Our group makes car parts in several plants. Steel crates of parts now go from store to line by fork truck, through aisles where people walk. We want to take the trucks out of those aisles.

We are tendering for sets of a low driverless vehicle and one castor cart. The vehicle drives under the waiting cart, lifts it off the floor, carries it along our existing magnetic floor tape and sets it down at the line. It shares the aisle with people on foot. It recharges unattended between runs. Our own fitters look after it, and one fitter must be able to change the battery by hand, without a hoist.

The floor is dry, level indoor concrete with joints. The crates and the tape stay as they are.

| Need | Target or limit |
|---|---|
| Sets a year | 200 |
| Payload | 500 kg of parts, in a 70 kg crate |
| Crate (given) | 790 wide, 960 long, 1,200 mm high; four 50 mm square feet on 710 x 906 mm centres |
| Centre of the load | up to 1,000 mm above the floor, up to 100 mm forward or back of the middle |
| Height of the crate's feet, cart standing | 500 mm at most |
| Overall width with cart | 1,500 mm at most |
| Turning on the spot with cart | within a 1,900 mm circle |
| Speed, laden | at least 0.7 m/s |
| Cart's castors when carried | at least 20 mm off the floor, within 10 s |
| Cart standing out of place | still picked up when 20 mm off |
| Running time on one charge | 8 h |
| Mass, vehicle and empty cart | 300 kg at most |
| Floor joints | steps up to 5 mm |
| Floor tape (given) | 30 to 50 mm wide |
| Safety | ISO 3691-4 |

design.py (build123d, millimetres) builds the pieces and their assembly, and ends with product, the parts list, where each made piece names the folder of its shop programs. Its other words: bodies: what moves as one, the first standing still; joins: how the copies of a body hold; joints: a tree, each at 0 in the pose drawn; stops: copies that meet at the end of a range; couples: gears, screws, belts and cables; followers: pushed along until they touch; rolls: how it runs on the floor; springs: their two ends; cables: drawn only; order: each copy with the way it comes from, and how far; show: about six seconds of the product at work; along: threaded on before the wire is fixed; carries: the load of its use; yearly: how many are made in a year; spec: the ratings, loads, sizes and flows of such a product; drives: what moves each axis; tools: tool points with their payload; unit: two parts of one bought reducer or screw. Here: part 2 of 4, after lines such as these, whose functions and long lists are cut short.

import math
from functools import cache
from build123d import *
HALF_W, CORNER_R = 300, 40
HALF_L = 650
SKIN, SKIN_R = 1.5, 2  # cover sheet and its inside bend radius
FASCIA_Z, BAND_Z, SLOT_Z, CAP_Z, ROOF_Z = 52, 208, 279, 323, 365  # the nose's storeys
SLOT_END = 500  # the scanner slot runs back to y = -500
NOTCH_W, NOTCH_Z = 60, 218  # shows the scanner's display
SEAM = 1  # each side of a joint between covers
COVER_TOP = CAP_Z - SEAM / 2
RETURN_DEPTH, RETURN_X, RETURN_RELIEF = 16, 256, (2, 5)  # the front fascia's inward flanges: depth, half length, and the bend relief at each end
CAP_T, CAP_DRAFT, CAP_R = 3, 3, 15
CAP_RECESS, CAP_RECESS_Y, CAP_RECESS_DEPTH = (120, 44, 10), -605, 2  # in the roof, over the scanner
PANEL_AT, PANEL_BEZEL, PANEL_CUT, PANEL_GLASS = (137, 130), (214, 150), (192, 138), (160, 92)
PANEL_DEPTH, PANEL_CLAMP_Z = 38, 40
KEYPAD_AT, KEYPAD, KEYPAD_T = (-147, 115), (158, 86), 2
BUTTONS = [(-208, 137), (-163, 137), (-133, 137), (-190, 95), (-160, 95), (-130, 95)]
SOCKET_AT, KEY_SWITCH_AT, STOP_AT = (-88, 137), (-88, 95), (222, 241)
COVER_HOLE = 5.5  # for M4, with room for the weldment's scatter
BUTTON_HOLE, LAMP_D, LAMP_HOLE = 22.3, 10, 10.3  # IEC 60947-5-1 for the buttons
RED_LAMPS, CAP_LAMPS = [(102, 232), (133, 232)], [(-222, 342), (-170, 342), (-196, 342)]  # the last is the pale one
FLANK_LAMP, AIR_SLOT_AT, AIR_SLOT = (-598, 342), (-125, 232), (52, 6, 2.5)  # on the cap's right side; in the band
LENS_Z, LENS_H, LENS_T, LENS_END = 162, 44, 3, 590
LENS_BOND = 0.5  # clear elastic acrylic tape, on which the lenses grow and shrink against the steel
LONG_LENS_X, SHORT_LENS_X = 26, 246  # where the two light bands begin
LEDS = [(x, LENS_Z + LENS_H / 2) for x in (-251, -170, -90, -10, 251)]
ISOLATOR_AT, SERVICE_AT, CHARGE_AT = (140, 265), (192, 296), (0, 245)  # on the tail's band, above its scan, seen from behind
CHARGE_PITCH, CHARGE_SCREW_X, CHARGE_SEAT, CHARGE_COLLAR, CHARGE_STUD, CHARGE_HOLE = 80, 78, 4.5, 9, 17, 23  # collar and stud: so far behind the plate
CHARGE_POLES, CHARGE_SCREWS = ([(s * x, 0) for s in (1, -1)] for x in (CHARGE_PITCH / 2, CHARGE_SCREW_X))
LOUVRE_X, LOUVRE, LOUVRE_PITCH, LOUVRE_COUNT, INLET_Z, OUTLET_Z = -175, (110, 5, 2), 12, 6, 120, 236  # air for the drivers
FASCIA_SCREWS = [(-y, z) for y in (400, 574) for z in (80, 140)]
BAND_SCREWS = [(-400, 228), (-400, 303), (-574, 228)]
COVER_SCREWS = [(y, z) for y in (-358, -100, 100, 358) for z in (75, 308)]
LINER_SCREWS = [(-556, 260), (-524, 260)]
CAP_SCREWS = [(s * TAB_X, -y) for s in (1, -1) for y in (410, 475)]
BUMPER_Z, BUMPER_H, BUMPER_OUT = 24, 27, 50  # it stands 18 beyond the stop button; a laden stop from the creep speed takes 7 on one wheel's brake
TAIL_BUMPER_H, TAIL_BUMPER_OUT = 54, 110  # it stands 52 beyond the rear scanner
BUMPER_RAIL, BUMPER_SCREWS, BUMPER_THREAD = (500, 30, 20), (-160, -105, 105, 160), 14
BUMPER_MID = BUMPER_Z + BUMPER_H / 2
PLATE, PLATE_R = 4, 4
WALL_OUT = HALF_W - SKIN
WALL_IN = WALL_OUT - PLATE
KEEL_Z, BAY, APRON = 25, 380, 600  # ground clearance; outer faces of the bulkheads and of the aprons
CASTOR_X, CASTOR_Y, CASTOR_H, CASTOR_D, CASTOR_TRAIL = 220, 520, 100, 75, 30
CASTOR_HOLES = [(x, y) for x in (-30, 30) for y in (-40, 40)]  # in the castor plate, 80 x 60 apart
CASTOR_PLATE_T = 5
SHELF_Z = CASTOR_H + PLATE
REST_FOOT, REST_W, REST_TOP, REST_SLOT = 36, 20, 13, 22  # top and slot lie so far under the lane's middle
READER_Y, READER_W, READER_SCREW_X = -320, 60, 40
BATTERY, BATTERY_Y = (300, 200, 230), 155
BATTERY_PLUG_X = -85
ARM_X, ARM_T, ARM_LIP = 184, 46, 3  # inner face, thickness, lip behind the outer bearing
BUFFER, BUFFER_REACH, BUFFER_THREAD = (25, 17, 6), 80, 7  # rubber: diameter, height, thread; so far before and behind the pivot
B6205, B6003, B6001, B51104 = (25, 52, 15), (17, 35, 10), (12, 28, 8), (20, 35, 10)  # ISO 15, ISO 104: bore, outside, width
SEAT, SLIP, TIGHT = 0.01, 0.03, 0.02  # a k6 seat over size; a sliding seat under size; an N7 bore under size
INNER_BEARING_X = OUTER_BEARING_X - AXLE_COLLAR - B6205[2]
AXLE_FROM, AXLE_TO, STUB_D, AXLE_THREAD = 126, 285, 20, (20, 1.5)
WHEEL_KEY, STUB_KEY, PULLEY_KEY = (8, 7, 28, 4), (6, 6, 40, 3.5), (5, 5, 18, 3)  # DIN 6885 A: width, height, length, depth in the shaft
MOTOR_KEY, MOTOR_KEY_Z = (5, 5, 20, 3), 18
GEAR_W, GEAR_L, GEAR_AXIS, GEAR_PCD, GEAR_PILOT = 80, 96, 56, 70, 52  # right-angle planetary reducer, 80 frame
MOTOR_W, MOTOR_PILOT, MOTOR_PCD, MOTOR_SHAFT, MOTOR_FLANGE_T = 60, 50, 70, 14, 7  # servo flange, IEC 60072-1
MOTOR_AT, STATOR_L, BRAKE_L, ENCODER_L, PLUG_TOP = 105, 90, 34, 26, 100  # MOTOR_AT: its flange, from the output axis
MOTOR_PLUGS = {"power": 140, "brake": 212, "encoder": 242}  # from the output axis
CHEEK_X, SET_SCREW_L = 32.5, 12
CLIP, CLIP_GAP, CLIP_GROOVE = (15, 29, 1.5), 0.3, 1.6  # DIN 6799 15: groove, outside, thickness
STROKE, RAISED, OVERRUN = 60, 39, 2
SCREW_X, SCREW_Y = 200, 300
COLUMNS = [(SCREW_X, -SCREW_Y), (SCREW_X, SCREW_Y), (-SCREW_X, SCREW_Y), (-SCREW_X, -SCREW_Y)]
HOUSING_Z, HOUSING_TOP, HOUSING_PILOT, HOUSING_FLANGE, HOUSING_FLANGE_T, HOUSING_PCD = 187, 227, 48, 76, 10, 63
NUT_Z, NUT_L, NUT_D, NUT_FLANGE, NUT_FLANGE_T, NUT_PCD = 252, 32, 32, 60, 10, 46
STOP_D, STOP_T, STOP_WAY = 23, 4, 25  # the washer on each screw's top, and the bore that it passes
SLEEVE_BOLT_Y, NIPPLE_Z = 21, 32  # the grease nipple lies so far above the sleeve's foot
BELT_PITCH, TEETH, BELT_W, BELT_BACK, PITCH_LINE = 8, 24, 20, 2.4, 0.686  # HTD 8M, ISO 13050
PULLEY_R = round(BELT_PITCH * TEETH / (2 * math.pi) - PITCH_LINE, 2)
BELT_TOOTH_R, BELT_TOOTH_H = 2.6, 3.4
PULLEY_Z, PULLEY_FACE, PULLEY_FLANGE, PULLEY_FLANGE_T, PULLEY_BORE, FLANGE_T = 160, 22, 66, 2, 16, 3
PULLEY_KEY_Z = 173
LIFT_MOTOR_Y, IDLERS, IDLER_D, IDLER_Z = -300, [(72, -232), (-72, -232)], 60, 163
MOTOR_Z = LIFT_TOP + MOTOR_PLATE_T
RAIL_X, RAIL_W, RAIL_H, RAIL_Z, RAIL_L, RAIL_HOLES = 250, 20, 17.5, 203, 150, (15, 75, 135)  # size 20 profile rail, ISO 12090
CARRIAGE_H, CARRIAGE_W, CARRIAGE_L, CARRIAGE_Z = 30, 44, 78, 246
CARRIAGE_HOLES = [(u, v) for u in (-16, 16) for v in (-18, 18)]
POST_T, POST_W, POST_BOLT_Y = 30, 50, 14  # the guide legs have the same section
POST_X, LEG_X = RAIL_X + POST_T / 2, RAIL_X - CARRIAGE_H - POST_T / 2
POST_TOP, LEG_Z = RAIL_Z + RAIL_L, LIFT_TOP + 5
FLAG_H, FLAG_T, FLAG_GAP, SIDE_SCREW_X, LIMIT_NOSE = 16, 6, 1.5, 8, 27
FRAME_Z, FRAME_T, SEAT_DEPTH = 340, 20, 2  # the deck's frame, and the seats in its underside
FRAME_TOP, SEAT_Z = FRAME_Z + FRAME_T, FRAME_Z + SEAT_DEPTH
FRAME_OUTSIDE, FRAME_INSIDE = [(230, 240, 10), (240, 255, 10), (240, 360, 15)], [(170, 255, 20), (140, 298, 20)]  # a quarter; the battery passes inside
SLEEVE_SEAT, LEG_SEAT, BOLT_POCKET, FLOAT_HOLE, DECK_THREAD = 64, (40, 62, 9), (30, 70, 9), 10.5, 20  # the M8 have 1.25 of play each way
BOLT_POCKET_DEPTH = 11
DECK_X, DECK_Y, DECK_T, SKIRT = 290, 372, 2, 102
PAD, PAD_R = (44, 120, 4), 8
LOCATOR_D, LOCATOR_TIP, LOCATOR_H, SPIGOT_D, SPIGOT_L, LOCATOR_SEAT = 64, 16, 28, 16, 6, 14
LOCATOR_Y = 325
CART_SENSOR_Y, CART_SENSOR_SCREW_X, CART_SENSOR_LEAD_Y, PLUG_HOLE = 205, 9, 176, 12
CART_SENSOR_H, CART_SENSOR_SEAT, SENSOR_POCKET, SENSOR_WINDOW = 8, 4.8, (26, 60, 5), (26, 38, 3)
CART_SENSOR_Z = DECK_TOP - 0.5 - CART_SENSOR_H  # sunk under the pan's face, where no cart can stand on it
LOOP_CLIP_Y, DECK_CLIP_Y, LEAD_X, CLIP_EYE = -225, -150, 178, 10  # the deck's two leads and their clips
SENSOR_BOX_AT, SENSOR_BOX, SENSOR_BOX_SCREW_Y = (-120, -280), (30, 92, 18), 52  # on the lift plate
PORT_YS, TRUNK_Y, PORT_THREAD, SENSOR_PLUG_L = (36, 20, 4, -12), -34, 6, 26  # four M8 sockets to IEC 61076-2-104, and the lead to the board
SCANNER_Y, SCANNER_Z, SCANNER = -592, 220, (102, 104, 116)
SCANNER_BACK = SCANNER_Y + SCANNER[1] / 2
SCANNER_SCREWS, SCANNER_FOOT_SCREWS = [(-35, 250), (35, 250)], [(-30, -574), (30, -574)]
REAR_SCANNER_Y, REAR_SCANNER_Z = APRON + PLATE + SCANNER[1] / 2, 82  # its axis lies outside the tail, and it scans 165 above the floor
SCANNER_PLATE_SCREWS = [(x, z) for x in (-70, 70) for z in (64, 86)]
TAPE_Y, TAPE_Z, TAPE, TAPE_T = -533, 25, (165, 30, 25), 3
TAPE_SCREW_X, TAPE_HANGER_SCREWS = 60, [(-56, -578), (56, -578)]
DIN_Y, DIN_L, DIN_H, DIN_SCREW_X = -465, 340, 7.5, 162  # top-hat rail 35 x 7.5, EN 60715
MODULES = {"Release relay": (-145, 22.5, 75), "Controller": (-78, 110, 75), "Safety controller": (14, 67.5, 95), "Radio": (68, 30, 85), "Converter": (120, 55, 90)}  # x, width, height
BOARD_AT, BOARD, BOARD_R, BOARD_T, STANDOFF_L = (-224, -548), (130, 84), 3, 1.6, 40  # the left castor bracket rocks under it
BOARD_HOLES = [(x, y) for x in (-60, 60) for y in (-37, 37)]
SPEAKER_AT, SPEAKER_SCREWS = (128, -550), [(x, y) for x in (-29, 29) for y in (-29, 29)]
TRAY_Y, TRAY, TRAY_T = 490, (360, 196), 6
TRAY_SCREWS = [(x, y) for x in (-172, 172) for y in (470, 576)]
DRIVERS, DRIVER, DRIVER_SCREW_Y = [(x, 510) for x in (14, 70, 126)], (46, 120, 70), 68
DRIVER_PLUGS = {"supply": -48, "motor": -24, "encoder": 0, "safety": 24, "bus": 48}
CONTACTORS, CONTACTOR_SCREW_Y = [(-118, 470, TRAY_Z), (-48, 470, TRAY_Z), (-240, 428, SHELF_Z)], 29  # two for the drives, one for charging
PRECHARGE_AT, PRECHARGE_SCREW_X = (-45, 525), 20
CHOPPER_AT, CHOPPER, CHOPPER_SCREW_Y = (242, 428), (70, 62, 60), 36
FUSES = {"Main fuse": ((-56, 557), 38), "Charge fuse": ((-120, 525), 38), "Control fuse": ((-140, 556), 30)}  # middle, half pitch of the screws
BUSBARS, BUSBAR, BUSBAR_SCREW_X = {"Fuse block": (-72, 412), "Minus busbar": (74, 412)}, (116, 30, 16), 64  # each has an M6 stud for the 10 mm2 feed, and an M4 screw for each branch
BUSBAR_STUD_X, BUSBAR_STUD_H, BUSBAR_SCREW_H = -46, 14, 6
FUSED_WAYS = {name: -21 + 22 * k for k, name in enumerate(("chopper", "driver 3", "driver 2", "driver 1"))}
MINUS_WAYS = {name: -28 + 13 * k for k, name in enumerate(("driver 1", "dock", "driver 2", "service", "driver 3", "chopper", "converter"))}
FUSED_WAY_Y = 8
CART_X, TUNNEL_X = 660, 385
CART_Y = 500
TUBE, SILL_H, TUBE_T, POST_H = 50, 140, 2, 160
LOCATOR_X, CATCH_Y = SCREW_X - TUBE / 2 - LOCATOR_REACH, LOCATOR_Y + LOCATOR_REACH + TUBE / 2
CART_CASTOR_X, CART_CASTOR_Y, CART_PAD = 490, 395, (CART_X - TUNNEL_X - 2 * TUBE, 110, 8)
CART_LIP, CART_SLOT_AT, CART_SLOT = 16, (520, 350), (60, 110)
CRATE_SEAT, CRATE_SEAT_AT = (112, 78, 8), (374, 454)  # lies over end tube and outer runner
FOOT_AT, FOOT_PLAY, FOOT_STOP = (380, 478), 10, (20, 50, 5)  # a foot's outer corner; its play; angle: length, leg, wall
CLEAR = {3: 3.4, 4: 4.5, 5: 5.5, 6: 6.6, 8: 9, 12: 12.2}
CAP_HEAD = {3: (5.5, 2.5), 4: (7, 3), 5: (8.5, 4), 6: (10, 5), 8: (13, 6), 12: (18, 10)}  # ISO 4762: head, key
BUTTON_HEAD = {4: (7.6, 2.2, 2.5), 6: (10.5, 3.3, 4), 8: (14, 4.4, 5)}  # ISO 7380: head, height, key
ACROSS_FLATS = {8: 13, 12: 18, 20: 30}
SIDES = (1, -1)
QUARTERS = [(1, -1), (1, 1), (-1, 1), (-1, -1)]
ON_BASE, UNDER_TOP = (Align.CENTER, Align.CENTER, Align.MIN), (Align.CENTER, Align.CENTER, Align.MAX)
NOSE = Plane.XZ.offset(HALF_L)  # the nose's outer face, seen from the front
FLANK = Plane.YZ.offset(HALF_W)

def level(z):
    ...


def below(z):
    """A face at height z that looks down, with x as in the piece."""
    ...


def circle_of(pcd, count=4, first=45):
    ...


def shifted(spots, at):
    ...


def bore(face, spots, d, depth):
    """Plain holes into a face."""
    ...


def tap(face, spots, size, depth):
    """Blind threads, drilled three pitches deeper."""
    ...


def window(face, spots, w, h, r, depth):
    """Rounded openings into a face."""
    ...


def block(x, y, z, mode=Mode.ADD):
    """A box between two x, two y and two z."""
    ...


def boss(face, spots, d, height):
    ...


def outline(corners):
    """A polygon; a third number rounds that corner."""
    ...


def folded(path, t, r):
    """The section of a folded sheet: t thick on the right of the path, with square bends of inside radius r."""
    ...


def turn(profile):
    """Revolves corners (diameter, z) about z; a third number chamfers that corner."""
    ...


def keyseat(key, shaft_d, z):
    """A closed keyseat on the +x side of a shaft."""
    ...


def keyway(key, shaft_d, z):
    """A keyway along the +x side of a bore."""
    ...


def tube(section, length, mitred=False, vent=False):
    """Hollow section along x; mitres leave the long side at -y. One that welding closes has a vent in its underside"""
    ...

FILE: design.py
def make_guide_leg():
    """Hangs from the deck, with the carriage on its +x face"""
    height, middle = SEAT_Z - LEG_Z, CARRIAGE_Z - LEG_Z
    back = Plane((-POST_T / 2, 0, middle), x_dir=(0, -1, 0), z_dir=(-1, 0, 0))
    with BuildPart() as part:
        Box(POST_T, POST_W, height, align=ON_BASE)
        tap(level(height), [(0, s * POST_BOLT_Y) for s in SIDES], 8, DECK_THREAD)
        bore(back, CARRIAGE_HOLES, CLEAR[5], POST_T)
        bore(back, CARRIAGE_HOLES, 9.5, 10)
        tap(Plane.XZ.offset(POST_W / 2), [(s * SIDE_SCREW_X, middle) for s in SIDES], 4, 9)
    return part.part


def make_stop_washer():
    """On a screw's top: the nut's upper hard stop, so that a run past the limit loads only the screw"""
    with BuildPart() as part:
        Cylinder(STOP_D / 2, STOP_T, align=ON_BASE)
        bore(level(STOP_T), [(0, 0)], 8.2, STOP_T)
    return part.part


def make_sensor_flag():
    """Passes 1.5 mm before the sensors of its post; its slots set their switch points"""
    tip = POST_X - LIMIT_NOSE - FLAG_GAP - LEG_X
    with BuildPart() as part:
        with BuildSketch():
            add(outline([(x, s * FLAG_H / 2, 1) for s in SIDES for x in (tip, -POST_T / 2)[::s]]))
            with Locations(*[(s * SIDE_SCREW_X, 0) for s in SIDES]):
                SlotCenterToCenter(3, CLEAR[4], rotation=90, mode=Mode.SUBTRACT)
        extrude(amount=FLAG_T)
    return part.part


# ================================================================ deck
LEGS = [(s * LEG_X, 0) for s in SIDES]
DECK_BOLTS = [(x, y + s * half) for spots, half in ((COLUMNS, SLEEVE_BOLT_Y), (LEGS, POST_BOLT_Y)) for x, y in spots for s in SIDES]
LOCATORS = [(sx * LOCATOR_X, sy * LOCATOR_Y) for sx, sy in QUARTERS]
CART_SENSORS = [(s * SCREW_X, s * CART_SENSOR_Y) for s in SIDES]  # under opposite corners: a cart that sits askew leaves one of them
CART_SENSOR_SCREWS = [(x, y + s * CART_SENSOR_SCREW_X) for x, y in CART_SENSORS for s in SIDES]
SENSOR_POCKETS = [(s * SCREW_X, s * (CART_SENSOR_Y - 10)) for s in SIDES]
DECK_CLIPS = [(SCREW_X, DECK_CLIP_Y), (-SCREW_X, DECK_CLIP_Y), (LEAD_X, 100), (LEAD_X, -100)]


def make_deck_pan():
    """A cover: the four locators hold it, and no cable hangs on it. Its skirts stay inside the walls over the whole stroke; z = 0 on top"""
    bend, top = DECK_T + SKIN_R, level(0)
    with BuildPart() as part:
        extrude(Plane.XZ * folded([(-DECK_X, -SKIRT), (-DECK_X, 0), (DECK_X, 0), (DECK_X, -SKIRT)], DECK_T, SKIN_R), DECK_Y - bend, both=True)
        extrude(Plane.YZ * folded([(-DECK_Y, -SKIRT), (-DECK_Y, 0), (DECK_Y, 0), (DECK_Y, -SKIRT)], DECK_T, SKIN_R), DECK_X - bend, both=True)
        bore(top, LOCATORS, SPIGOT_D + 0.5, DECK_T)
        window(top, CART_SENSORS, *SENSOR_WINDOW, DECK_T)
    return part.part


def deck_frame_blank():
    with BuildPart() as part:
        for quarter, mode in ((FRAME_OUTSIDE, Mode.ADD), (FRAME_INSIDE, Mode.SUBTRACT)):
            extrude(outline([(sx * x, sy * y, r) for sx, sy in QUARTERS for x, y, r in quarter[::sx * sy]]), FRAME_T, mode=mode)
    return part.part


def make_deck_frame():
    """Its six seats are milled in one plane. Sleeves and legs float on them until the screws are tightened, with the deck down, so that no nut binds"""
    under, top = below(0), level(FRAME_T)
    sunk = FRAME_TOP - CART_SENSOR_Z
    with BuildPart() as part:
        add(deck_frame_blank())
        bore(under, COLUMNS, SLEEVE_SEAT, SEAT_DEPTH)
        window(under, LEGS, *LEG_SEAT, SEAT_DEPTH)
        window(top, COLUMNS + LEGS, *BOLT_POCKET, BOLT_POCKET_DEPTH)
        bore(top, COLUMNS, STOP_WAY + 1, FRAME_T)
        bore(top, DECK_BOLTS, FLOAT_HOLE, FRAME_T)
        bore(top, LOCATORS, SPIGOT_D, SPIGOT_L - DECK_T + 1)
        bore(top, LOCATORS, 6, FRAME_T)
        window(top, SENSOR_POCKETS, *SENSOR_POCKET, sunk)
        bore(top, [(s * SCREW_X, s * CART_SENSOR_LEAD_Y) for s in SIDES], PLUG_HOLE, FRAME_T)
        tap(level(FRAME_T - sunk), CART_SENSOR_SCREWS, 3, 7)
    return part.part


def make_deck_pad():
    """Oil-proof sheet that grips the cart's runners, straight above a screw"""
    with BuildPart() as part:
        with BuildSketch():
            RectangleRounded(*PAD[:2], PAD_R)
        extrude(amount=PAD[2])
    return part.part


def make_locator():
    """A cone that finds a corner of the cart's catch frame from 27 mm off, and leaves it 1.3 of play"""
    spigot = SPIGOT_D - 0.2
    with BuildPart() as part:
        turn([(CLEAR[6], -SPIGOT_L), (spigot, -SPIGOT_L, 0.8), (spigot, 0), (LOCATOR_D, 0, 0.5), (LOCATOR_D, PAD[2]), (LOCATOR_TIP, LOCATOR_H), (11, LOCATOR_H), (11, LOCATOR_SEAT), (CLEAR[6], LOCATOR_SEAT)])
    return part.part


# ================================================================ covers
def wrap(z0, z1, screws):
    """A cover round the nose, with two rolled corners."""
    end = -BAY - SEAM
    with BuildPart() as part:
        extrude(level(z0) * folded([(HALF_W, end), (HALF_W, -HALF_L), (-HALF_W, -HALF_L), (-HALF_W, end)], SKIN, CORNER_R - SKIN), z1 - z0)
        bore(FLANK, screws, COVER_HOLE, 2 * HALF_W)
    return part.part


def return_flange(z, side):
    """Folds a cover's straight edge at height z inward; side is 1 at the lower edge and -1 at the upper."""
    width, depth = RETURN_RELIEF
    root = z + side * (depth - width / 2)
    block((-RETURN_X - width, RETURN_X + width), (-HALF_L, SKIN - HALF_L), (z, root), Mode.SUBTRACT)
    bore(NOSE, [(s * (RETURN_X + width / 2), root) for s in SIDES], width, SKIN)
    extrude(Plane.YZ * folded([(RETURN_DEPTH - HALF_L, z), (-HALF_L, z), (-HALF_L, root)][::side], SKIN, SKIN_R), RETURN_X, both=True)


def make_front_fascia():
    """Two flanges carry a hand's push or pull on the controls past the screen's cut-out to the corners"""
    edges = (FASCIA_Z, BAND_Z - SEAM / 2)
    with BuildPart() as part:
        add(wrap(*edges, FASCIA_SCREWS))
        for z, side in zip(edges, SIDES):
            return_flange(z, side)
        window(NOSE, [PANEL_AT], *PANEL_CUT, 2, SKIN)
        bore(NOSE, BUTTONS + [SOCKET_AT, KEY_SWITCH_AT], BUTTON_HOLE, SKIN)
        bore(NOSE, LEDS, 7, SKIN)
    return part.part


def make_front_band():
    """Cut down round the nose for the scanner's slot, with a notch before its display."""
    with BuildPart() as part:
        add(wrap(BAND_Z, COVER_TOP, BAND_SCREWS))
        extrude(FLANK * outline([(-HALF_L - 1, SLOT_Z), (-SLOT_END, SLOT_Z, 12), (-SLOT_END, CAP_Z), (-HALF_L - 1, CAP_Z)]), -2 * HALF_W, mode=Mode.SUBTRACT)
        extrude(NOSE * outline([(-NOTCH_W / 2, SLOT_Z), (-NOTCH_W / 2, NOTCH_Z, 20), (NOTCH_W / 2, NOTCH_Z, 20), (NOTCH_W / 2, SLOT_Z)]), -SKIN, mode=Mode.SUBTRACT)
        bore(NOSE, [STOP_AT], BUTTON_HOLE, SKIN)
        bore(NOSE, RED_LAMPS, LAMP_HOLE, SKIN)
        window(NOSE, [AIR_SLOT_AT], *AIR_SLOT, SKIN)
    return part.part


def louvres(z):
    window(NOSE, [(LOUVRE_X, z + LOUVRE_PITCH * k) for k in range(LOUVRE_COUNT)], *LOUVRE, SKIN)


def make_rear_fascia():
    """With the air inlet, and an opening 3 mm round the rear scanner"""
    w, _, h = SCANNER
    shoulder = SLOT_Z - SCANNER_Z + 3
    half = [(w / 2 + 3, -3, 3), (w / 2 + 3, shoulder, 3), (42, shoulder, 2), (50, h - 8), (50, h + 3, 3)]
    with BuildPart() as part:
        add(wrap(FASCIA_Z, BAND_Z - SEAM / 2, FASCIA_SCREWS))
        extrude(NOSE * outline([(s * c[0], REAR_SCANNER_Z + c[1], *c[2:]) for s in SIDES for c in half[::s]]), -SKIN, mode=Mode.SUBTRACT)
        louvres(INLET_Z)
    return part.part


def make_rear_band():
    """With the second stop button, the isolator, the service socket, the charging plate and the air outlet"""
    with BuildPart() as part:
        add(wrap(BAND_Z, COVER_TOP, BAND_SCREWS))
        bore(NOSE, [STOP_AT, ISOLATOR_AT, SERVICE_AT], BUTTON_HOLE, SKIN)
        bore(NOSE, shifted(CHARGE_POLES, CHARGE_AT), CHARGE_HOLE, SKIN)
        bore(NOSE, shifted(CHARGE_SCREWS, CHARGE_AT), 9, SKIN)  # with room for the weldment's scatter
        louvres(OUTLET_Z)
    return part.part


def make_side_cover():
    """Lies flat: x is the vehicle's y, y its height."""
    with BuildPart() as part:
        with BuildSketch():
            with Locations((0, (FASCIA_Z + COVER_TOP) / 2)):
                RectangleRounded(2 * (BAY - SEAM), COVER_TOP - FASCIA_Z, 2)
        extrude(amount=SKIN)
        bore(level(SKIN), COVER_SCREWS, COVER_HOLE, SKIN)
    return part.part


def cap_form(inset, rear, foot=0):
    """The solid under a cap's skin, inset from it; it runs back to y = rear, and foot below the rim."""
    lean = math.radians(CAP_DRAFT)
    grow, wider = foot * math.tan(lean) - inset / math.cos(lean), inset * math.tan(math.radians(45 / 2))
    with BuildPart() as part:
        with BuildSketch(level(CAP_Z - foot)):
            with Locations((0, (rear - HALF_L) / 2)):
                RectangleRounded(2 * (HALF_W + grow), HALF_L + rear + 2 * grow, CORNER_R + grow)
        extrude(amount=ROOF_Z - inset - CAP_Z + foot, taper=CAP_DRAFT)
        fillet(part.edges().group_by(Axis.Z)[-1], CAP_R - inset)
        with BuildSketch(level(ROOF_Z - inset)):
            with Locations((0, CAP_RECESS_Y), (0, rear - HALF_L - CAP_RECESS_Y)):
                RectangleRounded(CAP_RECESS[0] + 2 * wider, CAP_RECESS[1] + 2 * wider, CAP_RECESS[2] + wider)
        extrude(amount=-CAP_RECESS_DEPTH, taper=45, mode=Mode.SUBTRACT)
    return part.part


CAP_FRONT = Plane((0, -HALF_L, CAP_Z), x_dir=(1, 0, 0), z_dir=(0, -math.cos(math.radians(CAP_DRAFT)), math.sin(math.radians(CAP_DRAFT))))
CAP_FLANK = Plane((HALF_W, 0, CAP_Z), x_dir=(0, 1, 0), z_dir=CAP_FRONT.z_dir.rotate(Axis.Z, 90))
CAP_TOOL_END = 2 * (PLATE - BAY) + HALF_L  # two caps are formed back to back and parted


def make_rear_cap():
    with BuildPart() as part:
        add(cap_form(0, CAP_TOOL_END))
        add(cap_form(CAP_T, CAP_TOOL_END, foot=1), mode=Mode.SUBTRACT)
        split(bisect_by=Plane.XZ.offset(BAY - PLATE))
        bore(level(ROOF_Z), CAP_SCREWS, COVER_HOLE, CAP_T)
    return part.part


def make_front_cap():
    with BuildPart() as part:
        add(make_rear_cap())
        bore(CAP_FRONT, shifted(CAP_LAMPS, (0, -CAP_Z)), LAMP_HOLE, CAP_T + 1)
        bore(CAP_FLANK, shifted([FLANK_LAMP], (0, -CAP_Z)), LAMP_HOLE, CAP_T + 1)
    return part.part


def make_slot_liner():
    """Black floor and back wall of the slot."""
    x, tab_z = WALL_IN - SKIN - SKIN_R, LINER_SCREWS[0][1] - 10
    with BuildPart() as part:
        extrude(Plane.YZ * folded([(SKIN + 1 - HALF_L, SLOT_Z), (-SLOT_END, SLOT_Z), (-SLOT_END, CAP_Z + 22)], SKIN, SKIN_R), x, both=True)
        fillet(part.edges().filter_by(Axis.Z).group_by(Axis.Y)[0], CORNER_R - 8)
        extrude(Plane.XZ.offset(SLOT_END + 10) * folded([(-WALL_IN, tab_z), (-WALL_IN, SLOT_Z), (WALL_IN, SLOT_Z), (WALL_IN, tab_z)], SKIN, SKIN_R), 56)
        window(level(SLOT_Z), [(0, SCANNER_Y - 10)], SCANNER[0] + 6, SCANNER[1] + 26, 6, SKIN)
        bore(FLANK, LINER_SCREWS, 4, 2 * HALF_W)
    return part.part


def lens(side, begins, thickness=LENS_T, off=LENS_BOND):
    """A light band, or the tape under it, from x = begins round that corner of the nose; it lies so far off the fascia."""
    x, y = side * (HALF_W + off), -HALF_L - off
    path = [(x, -LENS_END), (x, y), (begins, y)]
    with BuildPart() as part:
        extrude(level(LENS_Z) * folded(path[::-side], thickness, CORNER_R + off), LENS_H)
    return part.part


def make_long_lens():
    return lens(-1, LONG_LENS_X)


def make_short_lens():
    return lens(1, SHORT_LENS_X)


def make_long_tape():
    return lens(-1, LONG_LENS_X, LENS_BOND, 0)


def make_short_tape():
    return lens(1, SHORT_LENS_X, LENS_BOND, 0)


def make_control_plate():
    with BuildPart() as part:
        with BuildSketch():
            with Locations(KEYPAD_AT):
                RectangleRounded(*KEYPAD, 4)
        extrude(amount=KEYPAD_T)
        bore(level(KEYPAD_T), BUTTONS + [SOCKET_AT, KEY_SWITCH_AT], BUTTON_HOLE, KEYPAD_T)
    return part.part


def make_bumper_rail():
    """Flat bar along x; z = 0 in its middle, y = 0 on the apron"""
    length, depth, height = BUMPER_RAIL
    with BuildPart() as part:
        block((-length / 2, length / 2), (-depth, 0), (-height / 2, height / 2))
        tap(Plane((0, 0, 0), x_dir=(1, 0, 0), z_dir=(0, 1, 0)), [(x, 0) for x in BUMPER_SCREWS], 5, BUMPER_THREAD)
    return part.part


# ================================================================ brackets and board
def make_scanner_bracket():
    """Its slots set the height of the scan"""
    with BuildPart() as part:
        extrude(Plane.YZ * folded([(-586, SHELF_Z + PLATE), (SCANNER_BACK, SHELF_Z + PLATE), (SCANNER_BACK, SLOT_Z - 8)], PLATE, PLATE_R), 48, both=True)
        bore(level(SHELF_Z + PLATE), SCANNER_FOOT_SCREWS, CLEAR[4], PLATE)
        back = Plane.XZ.offset(-SCANNER_BACK)
        with BuildSketch(back):
            with Locations(*SCANNER_SCREWS):
                SlotCenterToCenter(6, CLEAR[5], rotation=90)
        extrude(amount=-PLATE, mode=Mode.SUBTRACT)
        window(back, [(0, 180)], 50, 80, 10, PLATE)
    return part.part


REAR_SCANNER_SCREWS = shifted(SCANNER_SCREWS, (0, REAR_SCANNER_Z - SCANNER_Z))


def make_scanner_plate():
    """Carries the rear scanner on the apron, astride the grommet. Lies flat: y is its height"""
    half = [(14, 84, 5), (14, 56, 3), (80, 56, 5), (80, 96, 8), (51, 130, 8)]
    with BuildPart() as part:
        extrude(outline([(s * x, z, r) for s in SIDES for x, z, r in half[::s]]), PLATE)
        bore(level(PLATE), SCANNER_PLATE_SCREWS + REAR_SCANNER_SCREWS, CLEAR[5], PLATE)
    return part.part


def make_tape_hanger():
    """Aluminium, so that it doesn't bend the tape's field"""
    web, foot_z = TAPE_Y - 21, TAPE_Z + TAPE[2] + TAPE_T
    with BuildPart() as part:
        extrude(Plane.YZ * folded([(-587, CASTOR_H), (web, CASTOR_H), (web, foot_z), (TAPE_Y + TAPE[1] / 2, foot_z)], TAPE_T, PLATE_R), 78, both=True)
        bore(level(CASTOR_H), TAPE_HANGER_SCREWS + SCANNER_FOOT_SCREWS, CLEAR[4], TAPE_T)
        bore(level(foot_z), [(s * TAPE_SCREW_X, TAPE_Y) for s in SIDES], CLEAR[4], TAPE_T)
    return part.part


DRIVER_SCREWS = [(x, y + s * DRIVER_SCREW_Y) for x, y in DRIVERS for s in SIDES]
CONTACTOR_SCREWS = [(x, y + s * CONTACTOR_SCREW_Y) for x, y, _ in CONTACTORS for s in SIDES]
FUSE_SCREWS = [(x + s * half, y) for (x, y), half in FUSES.values() for s in SIDES]
BUSBAR_SCREWS = [(x + s * BUSBAR_SCREW_X, y) for x, y in BUSBARS.values() for s in SIDES]
TRAY_GEAR_SCREWS = DRIVER_SCREWS + CONTACTOR_SCREWS[:4] + FUSE_SCREWS + BUSBAR_SCREWS + shifted([(s * PRECHARGE_SCREW_X, 0) for s in SIDES], PRECHARGE_AT)
SHELF_GEAR_SCREWS = CONTACTOR_SCREWS[4:] + shifted([(0, s * CHOPPER_SCREW_Y) for s in SIDES], CHOPPER_AT)


def make_power_tray():
    """Spreads the drivers' heat into the shelf"""
    with BuildPart() as part:
        with BuildSketch():
            RectangleRounded(*TRAY, 8)
        extrude(amount=TRAY_T)
        bore(level(TRAY_T), shifted(TRAY_SCREWS, (0, -TRAY_Y)), CLEAR[4], TRAY_T)
        bore(level(TRAY_T), shifted(TRAY_GEAR_SCREWS, (0, -TRAY_Y)), 4, TRAY_T)
        bore(level(TRAY_T), [(-x, -y - TRAY_Y) for x, y in TAPE_HANGER_SCREWS], 7, TRAY_T)
    return part.part


def make_interface_board():
    """Switches brakes, lamps and speaker, and reads the lift and cart sensors"""
    with BuildPart() as part:
        with BuildSketch():
            RectangleRounded(*BOARD, BOARD_R)
        extrude(amount=BOARD_T)
        bore(level(BOARD_T), BOARD_HOLES, 3.2, BOARD_T)
    return part.part


# ================================================================ cart: tubes lie along x
SQUARE, SILL = (TUBE, TUBE, TUBE_T), (TUBE, SILL_H, TUBE_T)
CART_TUBES = {  # section, length, mitred
    "end": (SQUARE, 2 * CART_X, True), "side": (SQUARE, 2 * CART_Y, True), "runner": (SQUARE, 2 * (CART_Y - TUBE), False),
    "catch": (SQUARE, 2 * SCREW_X - TUBE, False), "post": (SQUARE, POST_H, False),
    "long sill": (SILL, 2 * CART_Y, True), "short sill": (SILL, CART_X - TUNNEL_X, True)}


def make_cart_end():
    return tube(*CART_TUBES["end"])


def make_cart_side():
    return tube(*CART_TUBES["side"], vent=True)


def make_cart_runner():
    return tube(*CART_TUBES["runner"], vent=True)


def make_cart_catch():
    return tube(*CART_TUBES["catch"], vent=True)


def make_cart_post():
    return tube(*CART_TUBES["post"], vent=True)


def make_long_sill():
    return tube(*CART_TUBES["long sill"], vent=True)


def make_short_sill():
    return tube(*CART_TUBES["short sill"])


def make_castor_pad():
    """Welded between the sills; x = 0 midway between them"""
    with BuildPart() as part:
        Box(*CART_PAD)
        chamfer(part.edges().filter_by(Axis.Z), 6)
        bore(level(CART_PAD[2] / 2), shifted(CASTOR_HOLES, (CART_CASTOR_X - (CART_X + TUNNEL_X) / 2, 0)), 8, CART_PAD[2])
    return part.part


def make_cart_tray():
    """Top sheet with a lip all round; open under the crate."""
    x, y, bend = CART_X - 3, CART_Y - 3, SKIN + SKIN_R
    with BuildPart() as part:
        extrude(Plane.XZ * folded([(x, CART_LIP), (x, 0), (-x, 0), (-x, CART_LIP)], SKIN, SKIN_R), y - bend, both=True)
        extrude(Plane.YZ * folded([(y, CART_LIP), (y, 0), (-y, 0), (-y, CART_LIP)], SKIN, SKIN_R), x - bend, both=True)
        window(level(SKIN), [(0, 0)], 660, 800, 30, SKIN)
        window(level(SKIN), [(sx * CART_SLOT_AT[0], sy * CART_SLOT_AT[1]) for sx, sy in QUARTERS], *CART_SLOT, 10, SKIN)
    return part.part


def make_crate_seat():
    """Carries all of a crate's foot; welded on the tray"""
    with BuildPart() as part:
        with BuildSketch():
            RectangleRounded(*CRATE_SEAT[:2], 6)
        extrude(amount=CRATE_SEAT[2])
    return part.part


def make_foot_stop():
    """Angle, upright round a foot's outer corner; x = y = 0 in its own inner corner"""
    length, leg, wall = FOOT_STOP
    with BuildPart() as part:
        extrude(outline([(wall, wall), (wall - leg, wall), (wall - leg, 0), (0, 0), (0, wall - leg), (wall, wall - leg)]), length)
    return part.part


# ================================================================ standard parts
def hexagon(face, flats, height, mode=Mode.ADD):
    with BuildSketch() as shape:
        RegularPolygon(flats / 2, 6, major_radius=False)
    extrude(face * shape.sketch, height, mode=mode)


@cache
def cap_screw(size, length):
    """ISO 4762"""
    head, key = CAP_HEAD[size]
    with BuildPart() as part:
        turn([(0, -length), (size, -length, min(0.12 * size, 0.6)), (size, 0), (head, 0), (head, size, size / 10), (0, size)])
        hexagon(level(size), key, -0.55 * size, Mode.SUBTRACT)
    return part.part


@cache
def button_screw(size, length):
    """ISO 7380"""
    head, height, key = BUTTON_HEAD[size]
    with BuildPart() as part:
        turn([(0, -length), (size, -length, 0.6), (size, 0), (head, 0), (head, 0.15 * height), (0.9 * head, 0.4 * height), (0.45 * head, height), (0, height)])
        hexagon(level(height), key, -0.6 * height, Mode.SUBTRACT)
    return part.part


def make_set_screw():
    """ISO 4026 M6"""
    with BuildPart() as part:
        turn([(0, -SET_SCREW_L), (6, -SET_SCREW_L, 1), (6, 0), (0, 0)])
        hexagon(level(0), 3, -3.5, Mode.SUBTRACT)
    return part.part


@cache
def nut(size, height, collar=0):
    with BuildPart() as part:
        hexagon(level(0), ACROSS_FLATS[size], height)
        if collar:
            boss(level(height), [(0, 0)], ACROSS_FLATS[size] - 0.8, collar)
        bore(level(height + collar), [(0, 0)], size, height + collar)
    return part.part


@cache
def washer(inside, outside, thickness):
    with BuildPart() as part:
        turn([(inside, 0), (outside, 0), (outside, thickness), (inside, thickness)])
    return part.part


def make_pin_clip():
    """DIN 6799 15"""
    with BuildPart() as part:
        add(washer(*CLIP))
        block((0, CLIP[1]), (-6.3, 6.3), (0, CLIP[2]), Mode.SUBTRACT)
    return part.part


def make_grease_nipple():
    """DIN 71412 A, M6"""
    with BuildPart() as part:
        turn([(0, -5.5), (6, -5.5, 0.6), (6, 3), (4.5, 4), (4.5, 6), (6.5, 7.5), (3.5, 10), (0, 10)])
        hexagon(level(0), 7, 3)
    return part.part


def make_dowel():
    """ISO 2338 6x16"""
    with BuildPart() as part:
        turn([(0, 0), (6, 0, 0.6), (6, 16, 0.6), (0, 16)])
    return part.part


@cache
def parallel_key(key, shaft_d):
    """DIN 6885 A, lying in its seat on +x."""
    with BuildPart() as part:
        with BuildSketch(Plane((shaft_d / 2 - key[3], 0, 0), x_dir=(0, 1, 0), z_dir=(1, 0, 0))):
            SlotOverall(key[2] - 0.1, key[0], rotation=90)
        extrude(amount=key[1])
    return part.part


def inner_ring(bearing):
    d, outside, width = bearing
    return washer(d, d + 0.32 * (outside - d), width)


@cache
def outer_ring(bearing):
    """With its balls and seals."""
    d, outside, width = bearing
    seal, shoulder = d + 0.32 * (outside - d) + 0.6, outside - 0.28 * (outside - d)
    with BuildPart() as part:
        turn([(seal, 0.3), (shoulder, 0.3), (shoulder, 0), (outside, 0), (outside, width), (shoulder, width), (shoulder, width - 0.3), (seal, width - 0.3)])
    return part.part


def make_thrust_seat():
    """51104: housing washer, with balls and cage"""
    d, outside, height = B51104
    with BuildPart() as part:
        turn([(d + 1, 0), (outside, 0), (outside, 3), (outside - 2, 3), (outside - 2, height - 3), (d + 3, height - 3), (d + 3, 3), (d + 1, 3)])
    return part.part


def make_rocker_buffer():
    """Tapped from below."""
    d, height, size = BUFFER
    with BuildPart() as part:
        turn([(size, 0), (d, 0), (d, height), (0, height), (0, BUFFER_THREAD), (size, BUFFER_THREAD)])
    return part.part


def make_cable_tie():
    """Drawn tight round a lane, whose middle is z = 0, and through its rest; without its head"""
    half = 13.5
    with BuildPart() as part:
        with BuildSketch(Plane.XZ):
            with Locations((0, (half - REST_SLOT) / 2)):
                RectangleRounded(2 * half + 2.4, half + REST_SLOT + 2.4, 6.2)
                RectangleRounded(2 * half, half + REST_SLOT, 5, mode=Mode.SUBTRACT)
        extrude(amount=2.4, both=True)
    return part.part


def make_cable_clip():
    """Stuck on z = 0; its eye runs along y."""
    with BuildPart() as part:
        block((-8, 8), (-10, 10), (0, 2))
        block((-3.5, 3.5), (-3, 3), (0, CLIP_EYE + 3.5))
        bore(Plane.XZ.offset(3), [(0, CLIP_EYE)], 3.2, 6)
    return part.part


@cache
def make_castor_plate():
    """z = 0 on top, on the swivel axis"""
    with BuildPart() as part:
        with BuildSketch():
            RectangleRounded(80, 100, 8)
        extrude(amount=-CASTOR_PLATE_T)
        turn([(0, -22), (24, -22), (24, -18.1), (16, -18.1), (16, -12), (64, -12, 1), (64, -CASTOR_PLATE_T), (0, -CASTOR_PLATE_T)])
        bore(level(0), CASTOR_HOLES, CLEAR[8], CASTOR_PLATE_T)
    return part.part


CASTOR_AXLE = (0, CASTOR_TRAIL, CASTOR_D / 2 - CASTOR_H)


@cache
def make_castor_fork():
    _, y, z = CASTOR_AXLE
    with BuildPart() as part:
        turn([(16.1, -18), (64, -18, 1), (64, -12.05), (16.1, -12.05)])
        for s in SIDES:
            extrude(Plane.YZ.offset(s * 19) * outline([(-23, -17), (y - 11, z - 12, 10), (y + 14, z - 12, 10), (y + 1, -17)]), 2, both=True)
            boss(Plane((s * 21, y, z), z_dir=(s, 0, 0)), [(0, 0)], 16, 2)  # the axle is riveted
        boss(Plane.YZ.offset(-19), [(y, z)], 12, 38)
    return part.part


@cache
def make_castor_wheel():
    """Its tread is crowned, so that it swivels easily under load."""
    r, crown = CASTOR_D / 2, 3
    side = [(6.05, 16.8), (12, 16.8), (12, 12), (27, 12), (28, 16), (r - crown, 16)]
    with BuildPart() as part:
        with BuildSketch(Plane.XZ):
            with BuildLine():
                Polyline(*[(x, -z) for x, z in side[::-1]], *side)
                ThreePointArc((r - crown, 16), (r, 0), (r - crown, -16))
            make_face()
        revolve(axis=Axis.Z)
    return part.part


ON_REDUCER = Plane((-MOTOR_AT, 0, -GEAR_AXIS), x_dir=(0, 0, -1), z_dir=(1, 0, 0))  # the motor's flange; its shaft along +z


@cache
def make_reducer():
    """Output flange on z = 0, input along -x"""
    adapter = ON_REDUCER.reverse()
    with BuildPart() as part:
        with BuildSketch():
            RectangleRounded(GEAR_W, GEAR_W, 8)
        extrude(amount=-GEAR_L)
        boss(level(0), [(0, 0)], GEAR_PILOT - SLIP, INNER_BEARING_X - ARM_X - 0.3)
        boss(ON_REDUCER.offset(14), [(0, 0)], 68, MOTOR_AT - GEAR_W / 2 - 14)
        with BuildSketch(ON_REDUCER):
            RectangleRounded(70, 70, 6)
        extrude(amount=14)
        bore(level(3), [(0, 0)], 45, 4)
        bore(level(0), [(0, 0)], 30.1, 65)
        bore(level(-20), [(0, 0)], 40.1, 10.1)
        bore(level(0), circle_of(GEAR_PCD), 8, 16)
        bore(adapter, [(0, 0)], MOTOR_PILOT, 3.5)
        bore(adapter, [(0, 0)], 16.1, MOTOR_AT - 10)
        bore(adapter, [(0, 0)], 26, 5)
        bore(adapter.offset(-4.95), [(0, 0)], 32.1, 30.1)
        bore(adapter, circle_of(MOTOR_PCD), 5, 12)
    return part.part

@cache
def make_reducer_input():
    """Sun shaft with a keyed bore for the motor"""
    with BuildPart() as part:
        turn([(MOTOR_SHAFT, 5, 0.5), (32, 5), (32, 35), (16, 35), (16, MOTOR_AT - 15.6), (0, MOTOR_AT - 15.6), (0, 31), (MOTOR_SHAFT, 31)])
        keyway(MOTOR_KEY, MOTOR_SHAFT, (5, 31))
    return part.part


def motor_plug(name):
    z = MOTOR_AT - MOTOR_PLUGS[name]
    block((20, PLUG_TOP - GEAR_AXIS), (-11, 11), (z - 9, z + 9))


@cache
def make_servo_stator():
    """Flange on z = 0, power plug toward +x"""
    half = MOTOR_W / 2
    with BuildPart() as part:
        with BuildSketch():
            RectangleRounded(MOTOR_W, MOTOR_W, 4)
        extrude(amount=-STATOR_L)
        for sx, sy in QUARTERS:
            block((sx * (half - 11), sx * half), (sy * (half - 11), sy * half), (-STATOR_L, -MOTOR_FLANGE_T), Mode.SUBTRACT)
        boss(level(0), [(0, 0)], MOTOR_PILOT - SLIP, 3)
        motor_plug("power")
        bore(level(3), [(0, 0)], MOTOR_SHAFT + 0.1, STATOR_L + 3)
        bore(level(-14.95), [(0, 0)], 32.8, 60.1)
        bore(level(0), circle_of(MOTOR_PCD), CLEAR[5], MOTOR_FLANGE_T)
    return part.part


@cache
def make_servo_rotor():
    """Runs on through the brake into the encoder"""
    end = -STATOR_L - BRAKE_L - 12
    with BuildPart() as part:
        turn([(0, end), (9, end), (9, -STATOR_L), (MOTOR_SHAFT, -STATOR_L + 1), (MOTOR_SHAFT, -75), (32, -75), (32, -15), (MOTOR_SHAFT, -15), (MOTOR_SHAFT, 30, 0.5), (0, 30)])
        keyseat(MOTOR_KEY, MOTOR_SHAFT, MOTOR_KEY_Z)
    return part.part


@cache
def make_servo_brake():
    """Spring-applied, released by 24 V"""
    end = -STATOR_L - BRAKE_L
    with BuildPart() as part:
        turn([(9.1, end), (MOTOR_W - 2, end, 1), (MOTOR_W - 2, -STATOR_L, 1), (9.1, -STATOR_L)])
        motor_plug("brake")
    return part.part


@cache
def make_servo_encoder():
    """Incremental, 2500 lines"""
    seat = -STATOR_L - BRAKE_L
    with BuildPart() as part:
        turn([(0, seat - ENCODER_L), (MOTOR_W - 8, seat - ENCODER_L, 3), (MOTOR_W - 8, seat), (9.1, seat), (9.1, seat - 13), (0, seat - 13)])
        motor_plug("encoder")
    return part.part


OUTPUT_IN_CASE = [(30, -64.9), (30, -30.05), (40, -30.05), (40, -20.05), (30, -20.05), (30, 0)]


def make_hollow_output():
    with BuildPart() as part:
        turn([(STUB_D, -64.9), *OUTPUT_IN_CASE, (STUB_D, 0, 0.5)])
        keyway(STUB_KEY, STUB_D, (-65, 0))
    return part.part


def make_output_shaft():
    """Of the lift's reducer"""
    shoulder, end = MOTOR_Z - HOUSING_Z, MOTOR_Z - PULLEY_Z - 0.5
    with BuildPart() as part:
        turn([(0, -64.9), *OUTPUT_IN_CASE, (22, 0), (22, shoulder), (PULLEY_BORE, shoulder), (PULLEY_BORE, end, 0.8), (0, end)])
        keyseat(PULLEY_KEY, PULLEY_BORE, MOTOR_Z - PULLEY_KEY_Z)
        bore(level(end), [(0, 0)], 6, 12)
    return part.part


def belt_spans(lift):
    """Both ends of each straight run of the belt, lift away from the pulleys' tips."""
    pulley, idler = PULLEY_R + lift, lift - BELT_BACK - IDLER_D / 2
    wheels = [*((Vector(*at), pulley) for at in COLUMNS), (Vector(*IDLERS[1]), idler), (Vector(0, LIFT_MOTOR_Y), pulley), (Vector(*IDLERS[0]), idler)]
    spans = []
    for (a, ra), (b, rb) in zip(wheels, wheels[1:] + wheels[:1]):
        out = (b - a).normalized().rotate(Axis.Z, -math.degrees(math.acos((ra - rb) / (b - a).length)))
        spans.append((a + out * ra, b + out * rb))
    return spans


def belt_face(lift):
    """The area inside the belt."""
    spans = belt_spans(lift)
    with BuildSketch() as area:
        with BuildLine():
            for (start, end), (onward, _) in zip(spans, spans[1:] + spans[:1]):
                Line(start, end)
                TangentArc(end, onward, tangent=end - start)
        make_face()
    return area.sketch


def make_belt():
    clear = 3 * BELT_PITCH
    teeth = [a + (b - a).normalized() * along for a, b in belt_spans(BELT_TOOTH_R - BELT_TOOTH_H) for along in range(clear, round((b - a).length) - clear, BELT_PITCH)]
    with BuildPart() as part:
        with BuildSketch():
            add(belt_face(BELT_BACK))
            add(belt_face(0), mode=Mode.SUBTRACT)
            with Locations(*teeth):
                Circle(BELT_TOOTH_R)
        extrude(amount=BELT_W, dir=(0, 0, 1))
    return part.part


BELLOWS_L = NUT_Z + RAISED - HOUSING_TOP


def make_bellows():
    folds = [(50 if k % 2 == 0 else 40, BELLOWS_L * k / 12) for k in range(13)]
    with BuildPart() as part:
        turn(folds + [(d - 2, z) for d, z in folds[::-1]])
    return part.part


def rail_section(play):
    half = [(play, RAIL_W / 2), (-7, RAIL_W / 2), (-9, RAIL_W / 2 - 2.5), (-12, RAIL_W / 2 - 2.5), (-14, RAIL_W / 2), (-RAIL_H - play, RAIL_W / 2)]
    return outline([(x, s * (y + play)) for s in SIDES for x, y in half[::s]])


def make_rail():
    """Its base on x = 0"""
    top = Plane((-RAIL_H, 0, 0), x_dir=(0, -1, 0), z_dir=(-1, 0, 0))
    with BuildPart() as part:
        extrude(rail_section(0), RAIL_L)
        bore(top, [(0, z) for z in RAIL_HOLES], 6, RAIL_H)
        bore(top, [(0, z) for z in RAIL_HOLES], 9.5, 8.5)
    return part.part


def make_carriage():
    with BuildPart() as part:
        block((-CARRIAGE_H, -4.6), (-CARRIAGE_W / 2, CARRIAGE_W / 2), (-25, 25))
        block((0.5 - CARRIAGE_H, -4.6), (0.5 - CARRIAGE_W / 2, CARRIAGE_W / 2 - 0.5), (-CARRIAGE_L / 2, CARRIAGE_L / 2))
        extrude(rail_section(0.04), CARRIAGE_L / 2, both=True, mode=Mode.SUBTRACT)
        bore(Plane((-CARRIAGE_H, 0, 0), x_dir=(0, -1, 0), z_dir=(-1, 0, 0)), CARRIAGE_HOLES, 5, 7)
    return part.part


def make_limit_sensor():
    """Lies on z = 0 and looks toward -x"""
    with BuildPart() as part:
        block((-LIMIT_NOSE, 13), (-13, 13), (0, 10))
        bore(level(10), [(s * SIDE_SCREW_X, 0) for s in SIDES], CLEAR[3], 10)
    return part.part


def make_cart_sensor():
    spots = [(s * CART_SENSOR_SCREW_X, 0) for s in SIDES]
    with BuildPart() as part:
        block((-16, 16), (-10, 10), (0, CART_SENSOR_H))
        bore(level(CART_SENSOR_H), spots, CLEAR[3], CART_SENSOR_H)
        bore(level(CART_SENSOR_H), spots, 6, CART_SENSOR_H - CART_SENSOR_SEAT)
    return part.part


def make_sensor_box():
    height = SENSOR_BOX[2]
    with BuildPart() as part:
        Box(*SENSOR_BOX, align=ON_BASE)
        Box(SENSOR_BOX[0], 2 * SENSOR_BOX_SCREW_Y + 12, 3, align=ON_BASE)
        boss(level(height), [(0, TRUNK_Y)], 14, 8)  # gland
        bore(level(height), [(0, y) for y in PORT_YS], 8, PORT_THREAD + 2)
        bore(level(3), [(0, s * SENSOR_BOX_SCREW_Y) for s in SIDES], CLEAR[4], 3)
    return part.part


def make_sensor_plug():
    with BuildPart() as part:
        turn([(0, -PORT_THREAD), (8, -PORT_THREAD, 0.5), (8, 0), (10, 0), (10, 8, 0.5), (9, 8), (9, 18), (5, SENSOR_PLUG_L), (0, SENSOR_PLUG_L)])
    return part.part


def make_battery():
    with BuildPart() as part:
        Box(*BATTERY, align=ON_BASE)
        fillet(part.edges(), 5)
        block((BATTERY_PLUG_X - 25, BATTERY_PLUG_X + 25), (65, 95), (BATTERY[2], BATTERY[2] + 18))  # keyed plug
        for s in SIDES:  # grips
            block((s * 60, s * 130), (-60, -40), (BATTERY[2], BATTERY[2] + 22))
            block((s * 68, s * 122), (-60, -40), (BATTERY[2], BATTERY[2] + 15), Mode.SUBTRACT)
    return part.part


def grommet(inside, hole, wall, lip):
    outside = hole + 2 * lip
    with BuildPart() as part:
        turn([(inside, -lip), (outside, -lip, 0.8), (outside, 0), (hole, 0), (hole, wall), (outside, wall), (outside, wall + lip, 0.8), (inside, wall + lip)])
    return part.part


def bumper(out, high):
    """Foam switch edge, with a groove for its rail; it passes under the fascia."""
    x, front = WALL_OUT, -HALF_L - out
    length, depth, height = BUMPER_RAIL
    with BuildPart() as part:
        extrude(level(BUMPER_Z) * outline([(-x, -APRON - 0.5), (-x, front, 55), (x, front, 55), (x, -APRON - 0.5)]), high)
        fillet([e for e in part.edges().filter_by(Plane.XY) if e.center().Y < -APRON - 1], 5)
        block((-x, x), (-HALF_L - 2, -APRON), (BUMPER_Z + BUMPER_H, BAND_Z), Mode.SUBTRACT)
        block((-length / 2, length / 2), (-APRON - depth, -APRON), (BUMPER_MID - height / 2, BUMPER_MID + height / 2), Mode.SUBTRACT)
    return part.part


def make_bumper():
    return bumper(BUMPER_OUT, BUMPER_H)


def make_tail_bumper():
    return bumper(TAIL_BUMPER_OUT, TAIL_BUMPER_H)


def make_tape_sensor():
    with BuildPart() as part:
        Box(*TAPE, align=ON_BASE)
        chamfer(part.edges().filter_by(Axis.X), 2)
        bore(level(TAPE[2]), [(s * TAPE_SCREW_X, 0) for s in SIDES], 4, 10)
    return part.part


def make_tag_reader():
    """Its ears lie on z = 0"""
    with BuildPart() as part:
        with BuildSketch(level(-PLATE)):
            RectangleRounded(READER_W, READER_W, 6)
        extrude(amount=32)
        block((-48, 48), (-10, 10), (0, 4))
        bore(level(4), [(s * READER_SCREW_X, 0) for s in SIDES], CLEAR[4], 4)
    return part.part


def make_scanner():
    """Yellow body, with its display toward -y"""
    w, d, _ = SCANNER
    with BuildPart() as part:
        extrude(outline([(-w / 2, d / 2, 4), (-w / 2, -d / 2, 30), (w / 2, -d / 2, 30), (w / 2, d / 2, 4)]), SLOT_Z - SCANNER_Z)
        window(Plane.XZ.offset(d / 2), [(0, 44)], 16, 22, 2, 2)
        bore(Plane((0, d / 2, 0), x_dir=(-1, 0, 0), z_dir=(0, 1, 0)), shifted(SCANNER_SCREWS, (0, -SCANNER_Z)), 5, 10)
    return part.part


def make_scanner_window():
    foot = SLOT_Z - SCANNER_Z
    with BuildPart() as part:
        turn([(0, foot), (76, foot), (94, SCANNER[2] - 8), (94, SCANNER[2], 2), (0, SCANNER[2])])
    return part.part


def make_speaker():
    with BuildPart() as part:
        with BuildSketch():
            RectangleRounded(70, 70, 6)
        extrude(amount=3)
        turn([(0, 3), (60, 3), (38, 18), (38, 28, 1), (0, 28)])
        bore(level(3), SPEAKER_SCREWS, CLEAR[4], 3)
    return part.part


def make_din_rail():
    half = [(12.5, 1), (12.5, DIN_H), (17.5, DIN_H), (17.5, DIN_H - 1), (13.5, DIN_H - 1), (13.5, 0)]
    with BuildPart() as part:
        extrude(Plane.YZ * outline([(s * y, z) for s in SIDES for y, z in half[::s]]), DIN_L / 2, both=True)
        bore(level(1), [(s * DIN_SCREW_X, 0) for s in SIDES], CLEAR[5], 1)
    return part.part


def din_module(name):
    """Its foot clips round the rail's lips; a row of plugs on each shoulder."""
    _, width, height = MODULES[name]
    half = [(17.5, DIN_H), (17.5, DIN_H - 1), (16.9, DIN_H - 1), (17.9, 4), (19, 4), (19, 20), (21, 20), (21, DIN_H), (45, DIN_H), (45, height - 14), (24, height - 14), (24, height)]
    with BuildPart() as part:
        extrude(Plane.YZ * outline([(s * y, z) for s in SIDES for y, z in half[::s]]), width / 2, both=True)
        for s in SIDES:
            block((1 - width / 2, width / 2 - 1), (s * 28, s * 42), (height - 14, height - 4))
        if name == "Radio":
            boss(level(height), [(0, 0)], 9, 165)  # aerial: its top stands above the steel band, in the plastic cap
    return part.part


def make_standoff():
    with BuildPart() as part:
        hexagon(level(0), 5.5, STANDOFF_L)
        boss(below(0), [(0, 0)], 3, PLATE)
        bore(level(STANDOFF_L), [(0, 0)], 3, 7)
    return part.part


def make_driver():
    w, length, height = DRIVER
    with BuildPart() as part:
        Box(w, length, height, align=ON_BASE)
        Box(w, length + 30, 3, align=ON_BASE)
        for z in range(10, height - 5, 9):
            block((w / 2 - 7, w / 2), (-length / 2, length / 2), (z, z + 5), Mode.SUBTRACT)
        for y in DRIVER_PLUGS.values():
            block((-17, 17), (y - 8, y + 8), (height, height + 10))
        bore(level(3), [(0, s * DRIVER_SCREW_Y) for s in SIDES], CLEAR[4], 3)
    return part.part


def make_contactor():
    with BuildPart() as part:
        turn([(0, 0), (44, 0), (44, 52, 3), (0, 52)])
        block((-9, 9), (-36, 36), (0, 3))
        boss(level(52), [(-11, 0), (11, 0)], 12, 10)
        block((-6, 6), (-20, -10), (49, 58))  # coil plug
        bore(level(3), [(0, s * CONTACTOR_SCREW_Y) for s in SIDES], CLEAR[4], 3)
    return part.part


def make_precharge_resistor():
    with BuildPart() as part:
        block((-25, 25), (-11, 11), (0, 3))
        block((-14, 14), (-8, 8), (0, 16))
        bore(level(3), [(s * PRECHARGE_SCREW_X, 0) for s in SIDES], CLEAR[4], 3)
    return part.part


def make_brake_chopper():
    w, length, height = CHOPPER
    with BuildPart() as part:
        Box(w, length, height, align=ON_BASE)
        Box(w, 2 * CHOPPER_SCREW_Y + 10, 3, align=ON_BASE)
        for x in range(-5, w // 2, 9):
            block((x - 4, x), (-length / 2, length / 2), (height - 25, height), Mode.SUBTRACT)
        block((-32, -16), (-12, 12), (height, height + 10))  # plug
        block((-30, -18), (-27, -17), (height, height + 10))  # thermostat's plug
        bore(level(3), [(0, s * CHOPPER_SCREW_Y) for s in SIDES], CLEAR[4], 3)
    return part.part


def fuse_holder(name):
    half = FUSES[name][1]
    with BuildPart() as part:
        block((-half - 7, half + 7), (-14, 14), (0, 3))
        block((7 - half, half - 7), (-14, 14), (0, 18))
        block((26 - half, half - 26), (-10, 10), (18, 27))
        boss(level(18), [(s * (half - 16), 0) for s in SIDES], 12, 12)
        bore(level(3), [(s * half, 0) for s in SIDES], CLEAR[4], 3)
    return part.part


def busbar(screws):
    """Insulating base with the feed's stud and the branches' screws."""
    _, width, height = BUSBAR
    with BuildPart() as part:
        Box(*BUSBAR, align=ON_BASE)
        Box(2 * BUSBAR_SCREW_X + 12, width, 3, align=ON_BASE)
        boss(level(height), [(BUSBAR_STUD_X, 0)], 12, BUSBAR_STUD_H)
        boss(level(height), screws, 9, BUSBAR_SCREW_H)
        bore(level(3), [(s * BUSBAR_SCREW_X, 0) for s in SIDES], CLEAR[4], 3)
    return part.part


def make_minus_busbar():
    return busbar([(x, 0) for x in MINUS_WAYS.values()])


def make_fuse_block():
    """The plus busbar, with a blade fuse before each branch."""
    with BuildPart() as part:
        add(busbar([(x, FUSED_WAY_Y) for x in FUSED_WAYS.values()]))
        for x in FUSED_WAYS.values():
            block((x - 9.5, x + 9.5), (-11, -6), (BUSBAR[2], BUSBAR[2] + 12))
    return part.part


# ---------------------------------------------------------------- panel parts: z = 0 on the panel, +z outward
BARREL_L, LAMP_L = 26, 22
LAMP_SEAL_T, LAMP_SEAL = 1.5, 1.3  # free and squeezed


def operator(front):
    """A 22 mm panel device with that front: corners (diameter, z) from the panel outward."""
    with BuildPart() as part:
        turn([(0, -BARREL_L), (22, -BARREL_L, 0.5), (22, 0), *front])
    return part.part


def make_push_button():
    return operator([(25, 0), (25, 2.5, 1), (18, 2.5), (18, 1.5), (17, 1.5), (17, 3.5, 0.6), (0, 3.5)])


def make_stop_button():
    return operator([(30, 0), (30, 12), (24, 12), (24, 17), (44, 17), (44, 24), (38, 29), (22, 32), (0, 32)])


def make_pendant_socket():
    return operator([(30, 0), (30, 4), (27, 4), (27, 14, 1.5), (0, 14)])


def make_service_socket():
    """With its cap on"""
    return operator([(32, 0), (32, 3), (28, 3), (28, 16, 2), (0, 16)])


def make_key_switch():
    with BuildPart() as part:
        add(operator([(29, 0), (29, 9, 1.5), (0, 9)]))
        block((-1.2, 1.2), (-6, 6), (3, 9), Mode.SUBTRACT)
    return part.part


def make_isolator_handle():
    with BuildPart() as part:
        add(operator([(48, 0), (48, 6, 1), (36, 6), (36, 12), (0, 12)]))
        block((-5, 5), (-22, 22), (12, 26))
    return part.part


def make_ring_nut():
    return washer(22, 27, 6)


def make_isolator():
    """Clips on the end of the handle's barrel."""
    with BuildPart() as part:
        block((-25, 25), (-28, 28), (-58, -12))
        bore(level(-12), [(0, 0)], 22, BARREL_L - 12)
    return part.part


def make_lamp():
    with BuildPart() as part:
        turn([(0, -LAMP_L), (LAMP_D, -LAMP_L, 0.5), (LAMP_D, 0), (14, 0), (14, 1.5), (8, 4), (0, 4)])
    return part.part


def make_led_module():
    with BuildPart() as part:
        block((-6, 6), (-10, 10), (-SKIN - 6, -SKIN))
        boss(level(-SKIN), [(0, 0)], 6, 1.2)
    return part.part


GLASS_DROP = 6
PANEL_CLAMPS = [(s, z) for s in SIDES for z in (-PANEL_CLAMP_Z, PANEL_CLAMP_Z)]
